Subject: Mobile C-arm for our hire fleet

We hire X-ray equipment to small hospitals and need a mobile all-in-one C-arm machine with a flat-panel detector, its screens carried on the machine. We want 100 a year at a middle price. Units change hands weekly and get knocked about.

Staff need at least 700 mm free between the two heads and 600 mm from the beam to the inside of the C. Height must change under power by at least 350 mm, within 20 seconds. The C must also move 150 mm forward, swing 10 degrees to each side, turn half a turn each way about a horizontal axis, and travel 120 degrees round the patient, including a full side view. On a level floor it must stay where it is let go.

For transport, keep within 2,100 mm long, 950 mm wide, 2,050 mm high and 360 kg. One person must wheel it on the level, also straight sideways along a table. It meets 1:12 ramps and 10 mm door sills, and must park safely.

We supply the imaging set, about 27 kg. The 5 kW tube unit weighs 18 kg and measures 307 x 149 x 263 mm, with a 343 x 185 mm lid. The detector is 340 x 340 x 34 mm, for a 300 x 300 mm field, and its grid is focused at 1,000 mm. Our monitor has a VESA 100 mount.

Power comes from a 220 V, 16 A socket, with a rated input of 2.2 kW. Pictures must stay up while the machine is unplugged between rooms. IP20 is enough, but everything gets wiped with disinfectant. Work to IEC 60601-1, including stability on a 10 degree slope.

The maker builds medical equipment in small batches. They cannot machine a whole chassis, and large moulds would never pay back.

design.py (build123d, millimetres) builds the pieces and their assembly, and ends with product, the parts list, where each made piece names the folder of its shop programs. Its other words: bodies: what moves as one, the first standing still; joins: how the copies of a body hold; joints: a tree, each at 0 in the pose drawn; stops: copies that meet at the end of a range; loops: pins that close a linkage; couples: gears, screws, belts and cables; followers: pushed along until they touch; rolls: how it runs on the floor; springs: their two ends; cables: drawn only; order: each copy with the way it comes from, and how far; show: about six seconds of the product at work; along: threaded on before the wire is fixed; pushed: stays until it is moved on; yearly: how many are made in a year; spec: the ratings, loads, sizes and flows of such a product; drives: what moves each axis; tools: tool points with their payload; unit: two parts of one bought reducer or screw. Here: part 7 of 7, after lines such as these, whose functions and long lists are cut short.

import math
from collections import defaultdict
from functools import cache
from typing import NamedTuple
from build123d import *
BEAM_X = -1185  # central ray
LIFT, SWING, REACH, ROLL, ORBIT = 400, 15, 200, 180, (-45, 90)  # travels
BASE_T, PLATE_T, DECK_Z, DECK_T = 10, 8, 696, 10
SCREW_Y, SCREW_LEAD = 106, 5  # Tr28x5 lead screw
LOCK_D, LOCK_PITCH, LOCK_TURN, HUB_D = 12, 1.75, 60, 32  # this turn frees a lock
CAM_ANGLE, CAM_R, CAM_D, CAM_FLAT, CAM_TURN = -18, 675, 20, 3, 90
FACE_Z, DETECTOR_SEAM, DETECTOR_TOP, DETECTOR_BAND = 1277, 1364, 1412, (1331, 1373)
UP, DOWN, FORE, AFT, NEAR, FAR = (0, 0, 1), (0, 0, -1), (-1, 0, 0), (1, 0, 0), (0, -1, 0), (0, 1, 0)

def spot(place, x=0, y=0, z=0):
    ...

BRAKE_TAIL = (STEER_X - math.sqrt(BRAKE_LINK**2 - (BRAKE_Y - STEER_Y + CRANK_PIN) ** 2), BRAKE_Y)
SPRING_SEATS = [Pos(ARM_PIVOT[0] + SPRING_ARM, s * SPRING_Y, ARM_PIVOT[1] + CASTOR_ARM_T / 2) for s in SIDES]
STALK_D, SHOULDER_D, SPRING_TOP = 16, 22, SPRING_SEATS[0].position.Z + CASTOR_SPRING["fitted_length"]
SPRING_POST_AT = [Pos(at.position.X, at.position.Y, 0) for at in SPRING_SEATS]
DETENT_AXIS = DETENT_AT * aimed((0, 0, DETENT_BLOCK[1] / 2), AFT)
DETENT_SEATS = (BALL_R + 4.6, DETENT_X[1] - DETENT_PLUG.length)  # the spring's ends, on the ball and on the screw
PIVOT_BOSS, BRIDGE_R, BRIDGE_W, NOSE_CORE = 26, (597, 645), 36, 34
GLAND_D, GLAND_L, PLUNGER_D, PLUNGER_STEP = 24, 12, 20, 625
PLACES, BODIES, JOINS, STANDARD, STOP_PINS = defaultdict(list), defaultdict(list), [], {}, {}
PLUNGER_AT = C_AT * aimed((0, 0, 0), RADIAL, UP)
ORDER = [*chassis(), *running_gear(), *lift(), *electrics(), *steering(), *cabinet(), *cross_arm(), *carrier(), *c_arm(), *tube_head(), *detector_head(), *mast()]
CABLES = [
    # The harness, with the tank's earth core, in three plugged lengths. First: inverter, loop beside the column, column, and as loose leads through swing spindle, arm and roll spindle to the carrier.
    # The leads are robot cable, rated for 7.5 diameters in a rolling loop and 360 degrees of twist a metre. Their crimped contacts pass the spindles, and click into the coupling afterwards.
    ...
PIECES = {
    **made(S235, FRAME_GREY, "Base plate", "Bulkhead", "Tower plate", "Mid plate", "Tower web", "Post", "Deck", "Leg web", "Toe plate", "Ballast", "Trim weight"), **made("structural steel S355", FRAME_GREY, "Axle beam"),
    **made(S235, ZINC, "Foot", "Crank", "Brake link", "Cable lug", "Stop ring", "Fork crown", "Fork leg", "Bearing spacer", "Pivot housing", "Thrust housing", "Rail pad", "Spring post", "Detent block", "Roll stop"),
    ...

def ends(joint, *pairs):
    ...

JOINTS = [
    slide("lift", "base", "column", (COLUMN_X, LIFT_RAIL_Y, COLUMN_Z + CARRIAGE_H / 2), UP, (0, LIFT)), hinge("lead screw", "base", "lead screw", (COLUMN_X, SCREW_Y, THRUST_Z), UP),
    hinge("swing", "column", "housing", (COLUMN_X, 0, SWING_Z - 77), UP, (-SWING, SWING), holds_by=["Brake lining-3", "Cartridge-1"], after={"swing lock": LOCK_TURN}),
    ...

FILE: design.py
product = {
    "name": "Mobile flat-panel C-arm X-ray machine",
    "yearly": 100,
    "pieces": PIECES,
    "bodies": dict(BODIES),  # on the carrier, the rocking blocks rock and their rollers turn; on the base, the chains run
    "joins": JOINS,  # the keyboard's "glue" is hook-and-loop tape; screws in moving links, roller studs, castors and lasers take thread-locking adhesive
    "joints": JOINTS,
    "stops": [*ends("lift", ("Foot-1", "Foot buffer-1"), ("Carriage-1", "Deck-1")), *ends("swing", ("Stop pin 8x24-3", "Swing clamp-1")),
              *ends("reach", ("Ball block-1", "Reach buffer-1"), ("Ball block-2", "Reach buffer-3")), *ends("arm roll", ("Stop ring-1", "Stop pin 10x14-1")),
              *ends("orbit", ("Rocking block-2", "Track buffer-1"), ("Rocking block-1", "Track buffer-2")), *ends("orbit lock", ("Orbit hub-2", "Stop pin 6x14-1")),
              *ends("console swivel", ("Swivel collar-1", "Stop pin 6x20-1")), *ends("monitor link", ("Monitor link-1", "Stop pin 6x20-2")),
              *ends("monitor swivel", ("Swivel collar-2", "Stop pin 6x20-4"), ("Swivel collar-2", "Stop pin 6x20-3")), *ends("console tilt", ("Tilt plate-1", "Tilt base-1")),
              *ends("steering", ("Steering cam-1", "Stop pin 8x20-1")), *ends("brake", ("Crank-1", "Stop pin 8x20-2"), ("Crank-1", "Stop pin 8x20-3")),
              *ends("castor spring", ("Castor arm-1", "Base plate-1"), ("Castor arm-1", "Spring post-1")),
              *[{"joint": name, "at": LOCK_TURN, "between": pair} for name, *pair in
                (("swing lock", "Stop pin 6x18-1", "Stop pin 6x24-1"), ("reach lock", "Reach lever-1", "Stop pin 8x24-5"), ("roll lock", "Stop pin 6x18-2", "Stop pin 6x24-2"))]],
    "loops": [{"between": ["base", "brake link"], "at": [*BRAKE_TAIL, DECK_Z + 2], "axis": list(UP), "type": "slot", "along": list(AFT)}],
    "couples": [{"follows": "lead screw", "drive": "lift", "ratio": -360 / SCREW_LEAD, "between": ["Lead screw-1", "Lead nut-1"], "unit": True},
                {"follows": "idler", "drive": "steering", "between": ["Sprocket-3", "Triple sprocket-1"], "belt": "Handle chain-1"},
                {"follows": "near fork", "drive": "idler", "between": ["Triple sprocket-1", "Sprocket-1"], "belt": "Near chain-1"},
                {"follows": "far fork", "drive": "idler", "between": ["Triple sprocket-1", "Sprocket-2"], "belt": "Far chain-1"}],
    "followers": [{"joint": "shoe", "between": ["Plunger-1", "Cam shaft-1"], "toward": 1}, {"joint": "detent", "between": ["Detent ball-1", "Steering cam-1"], "toward": -1},
                  {"joint": "stop ring", "between": ["Stop ring-1", "Roll buffer-1", "Roll buffer-2"], "pushed": True}],
    "springs": [{"copy": "Shoe spring-1", "from": ["carrier", list(spot(PLUNGER_AT, z=BRIDGE_R[0] + GLAND_L))], "to": ["shoe", list(spot(PLUNGER_AT, z=PLUNGER_STEP))]},
                {"copy": "Detent spring-1", "from": ["base", list(spot(DETENT_AXIS, z=DETENT_SEATS[1]))], "to": ["detent", list(spot(DETENT_AXIS, z=DETENT_SEATS[0]))]},
                *[{"copy": f"Castor spring-{k}", "from": ["base", list(spot(post, z=SPRING_TOP))], "to": ["castor arm", list(seat.position)]} for k, (post, seat) in enumerate(zip(SPRING_POST_AT, SPRING_SEATS), 1)]],
    "rolls": {"along": list(FORE), "wheels": [["near wheel", "Main wheel-1"], ["far wheel", "Main wheel-2"], ["near castor wheels", "Front castor wheels-1"],
                                               ["far castor wheels", "Front castor wheels-2"], ["rear castor wheels", "Rear castor wheels-1"]]},
    # Lift: 0.96 N m at 3000 rpm, 10:1 worm at 80 %, Tr28x5 at 36 %: 3400 N at 25 mm/s. The weight, 1450 N, and the ball blocks' friction at full reach (0.005, and seals) ask 1650 N.
    "drives": [{"joint": "lift", "by": ["Gear motor-1", "Gear output-1"], "rated": 3400, "peak": 4800, "speed": 25, "brake": True}],

    "tools": [{"on": "Carbon face-1", "at": [BEAM_X, 0, FACE_Z - 2], "payload_kg": 0}],
    # Rails
    #   220 V, 16 A: mains inlet with breaker. It feeds the battery unit, and through the contactor the inverter (set to 7.3 A, shots from the capacitor module) and the lift supply.
    #   220 V, 2.7 A: battery unit. It feeds the logic supply, so the images stand while the machine is unplugged.
    #     The power switch works its on-off input: it tells the computer to shut down, then drops its output, and with that every other rail. It goes on charging.
    #   36 V, 12.5 A: lift supply, to the lift driver (15 A); one cable takes phases, Hall sensors and brake to the gear motor.
    #   24 V, 14.5 A: logic supply, to the computer (9 A with monitor, console and keyboard on the mast cable; detector, collimator and lasers on the harness) and to the board with lamp, fan and contactor (1.1 A, fused at 2 A).
    # Inputs and outputs of the interface board, each on its own plug
    #   Key switch and stop button lie in series with the contactor's coil: either cuts the lift and the X-rays.
    #   Each keypad works the up and the down relay through that end's limit switch; their contacts go to the lift driver.
    #   The inverter's charging contact lies in series with both relays' coils: the lift stands while it charges.
    #   The two pedals, and the hand switch's two buttons, work the fluoroscopy and the radiography relay, whose contacts go to the inverter and to the computer.
    #   The computer's watchdog works the permit relay, which lies in series with both of the inverter's contacts: a hung computer gives no X-rays.
    #   The lamp and the board's sounder are fed through diodes, from either exposure switch and from the inverter's beam-on contact, with no software between.
    #   The fan runs on 24 V. Each laser button is an input of its head's unit, which feeds the lasers.
    "cables": CABLES,
    "order": ORDER,
    "show": [{"move": {"swing lock": LOCK_TURN, "reach lock": LOCK_TURN, "roll lock": LOCK_TURN, "orbit lock": CAM_TURN, "lift": 220, "roll": 200}, "seconds": 1.5},
             {"move": {"reach": REACH, "swing": SWING, "console swivel": 110, "console tilt": 20, "monitor swivel": 30}, "seconds": 1},
             {"move": {"swing": 0, "orbit": ORBIT[1]}, "seconds": 1.5}, {"light": True, "seconds": 0.4}, {"move": {"orbit": 0, "arm roll": 90}, "seconds": 1.5}, {"light": True, "seconds": 0.4},
             {"move": {"roll": 0, "arm roll": 0, "reach": 0, "lift": 0, "console swivel": 0, "console tilt": 0, "monitor swivel": 0}, "seconds": 1.5}],
    "spec": {"grams": 300000, "volts": 220, "watts": 2200, "ip": 20,
             "mates": [["Monitor back-1", "VESA 100"]]},
}
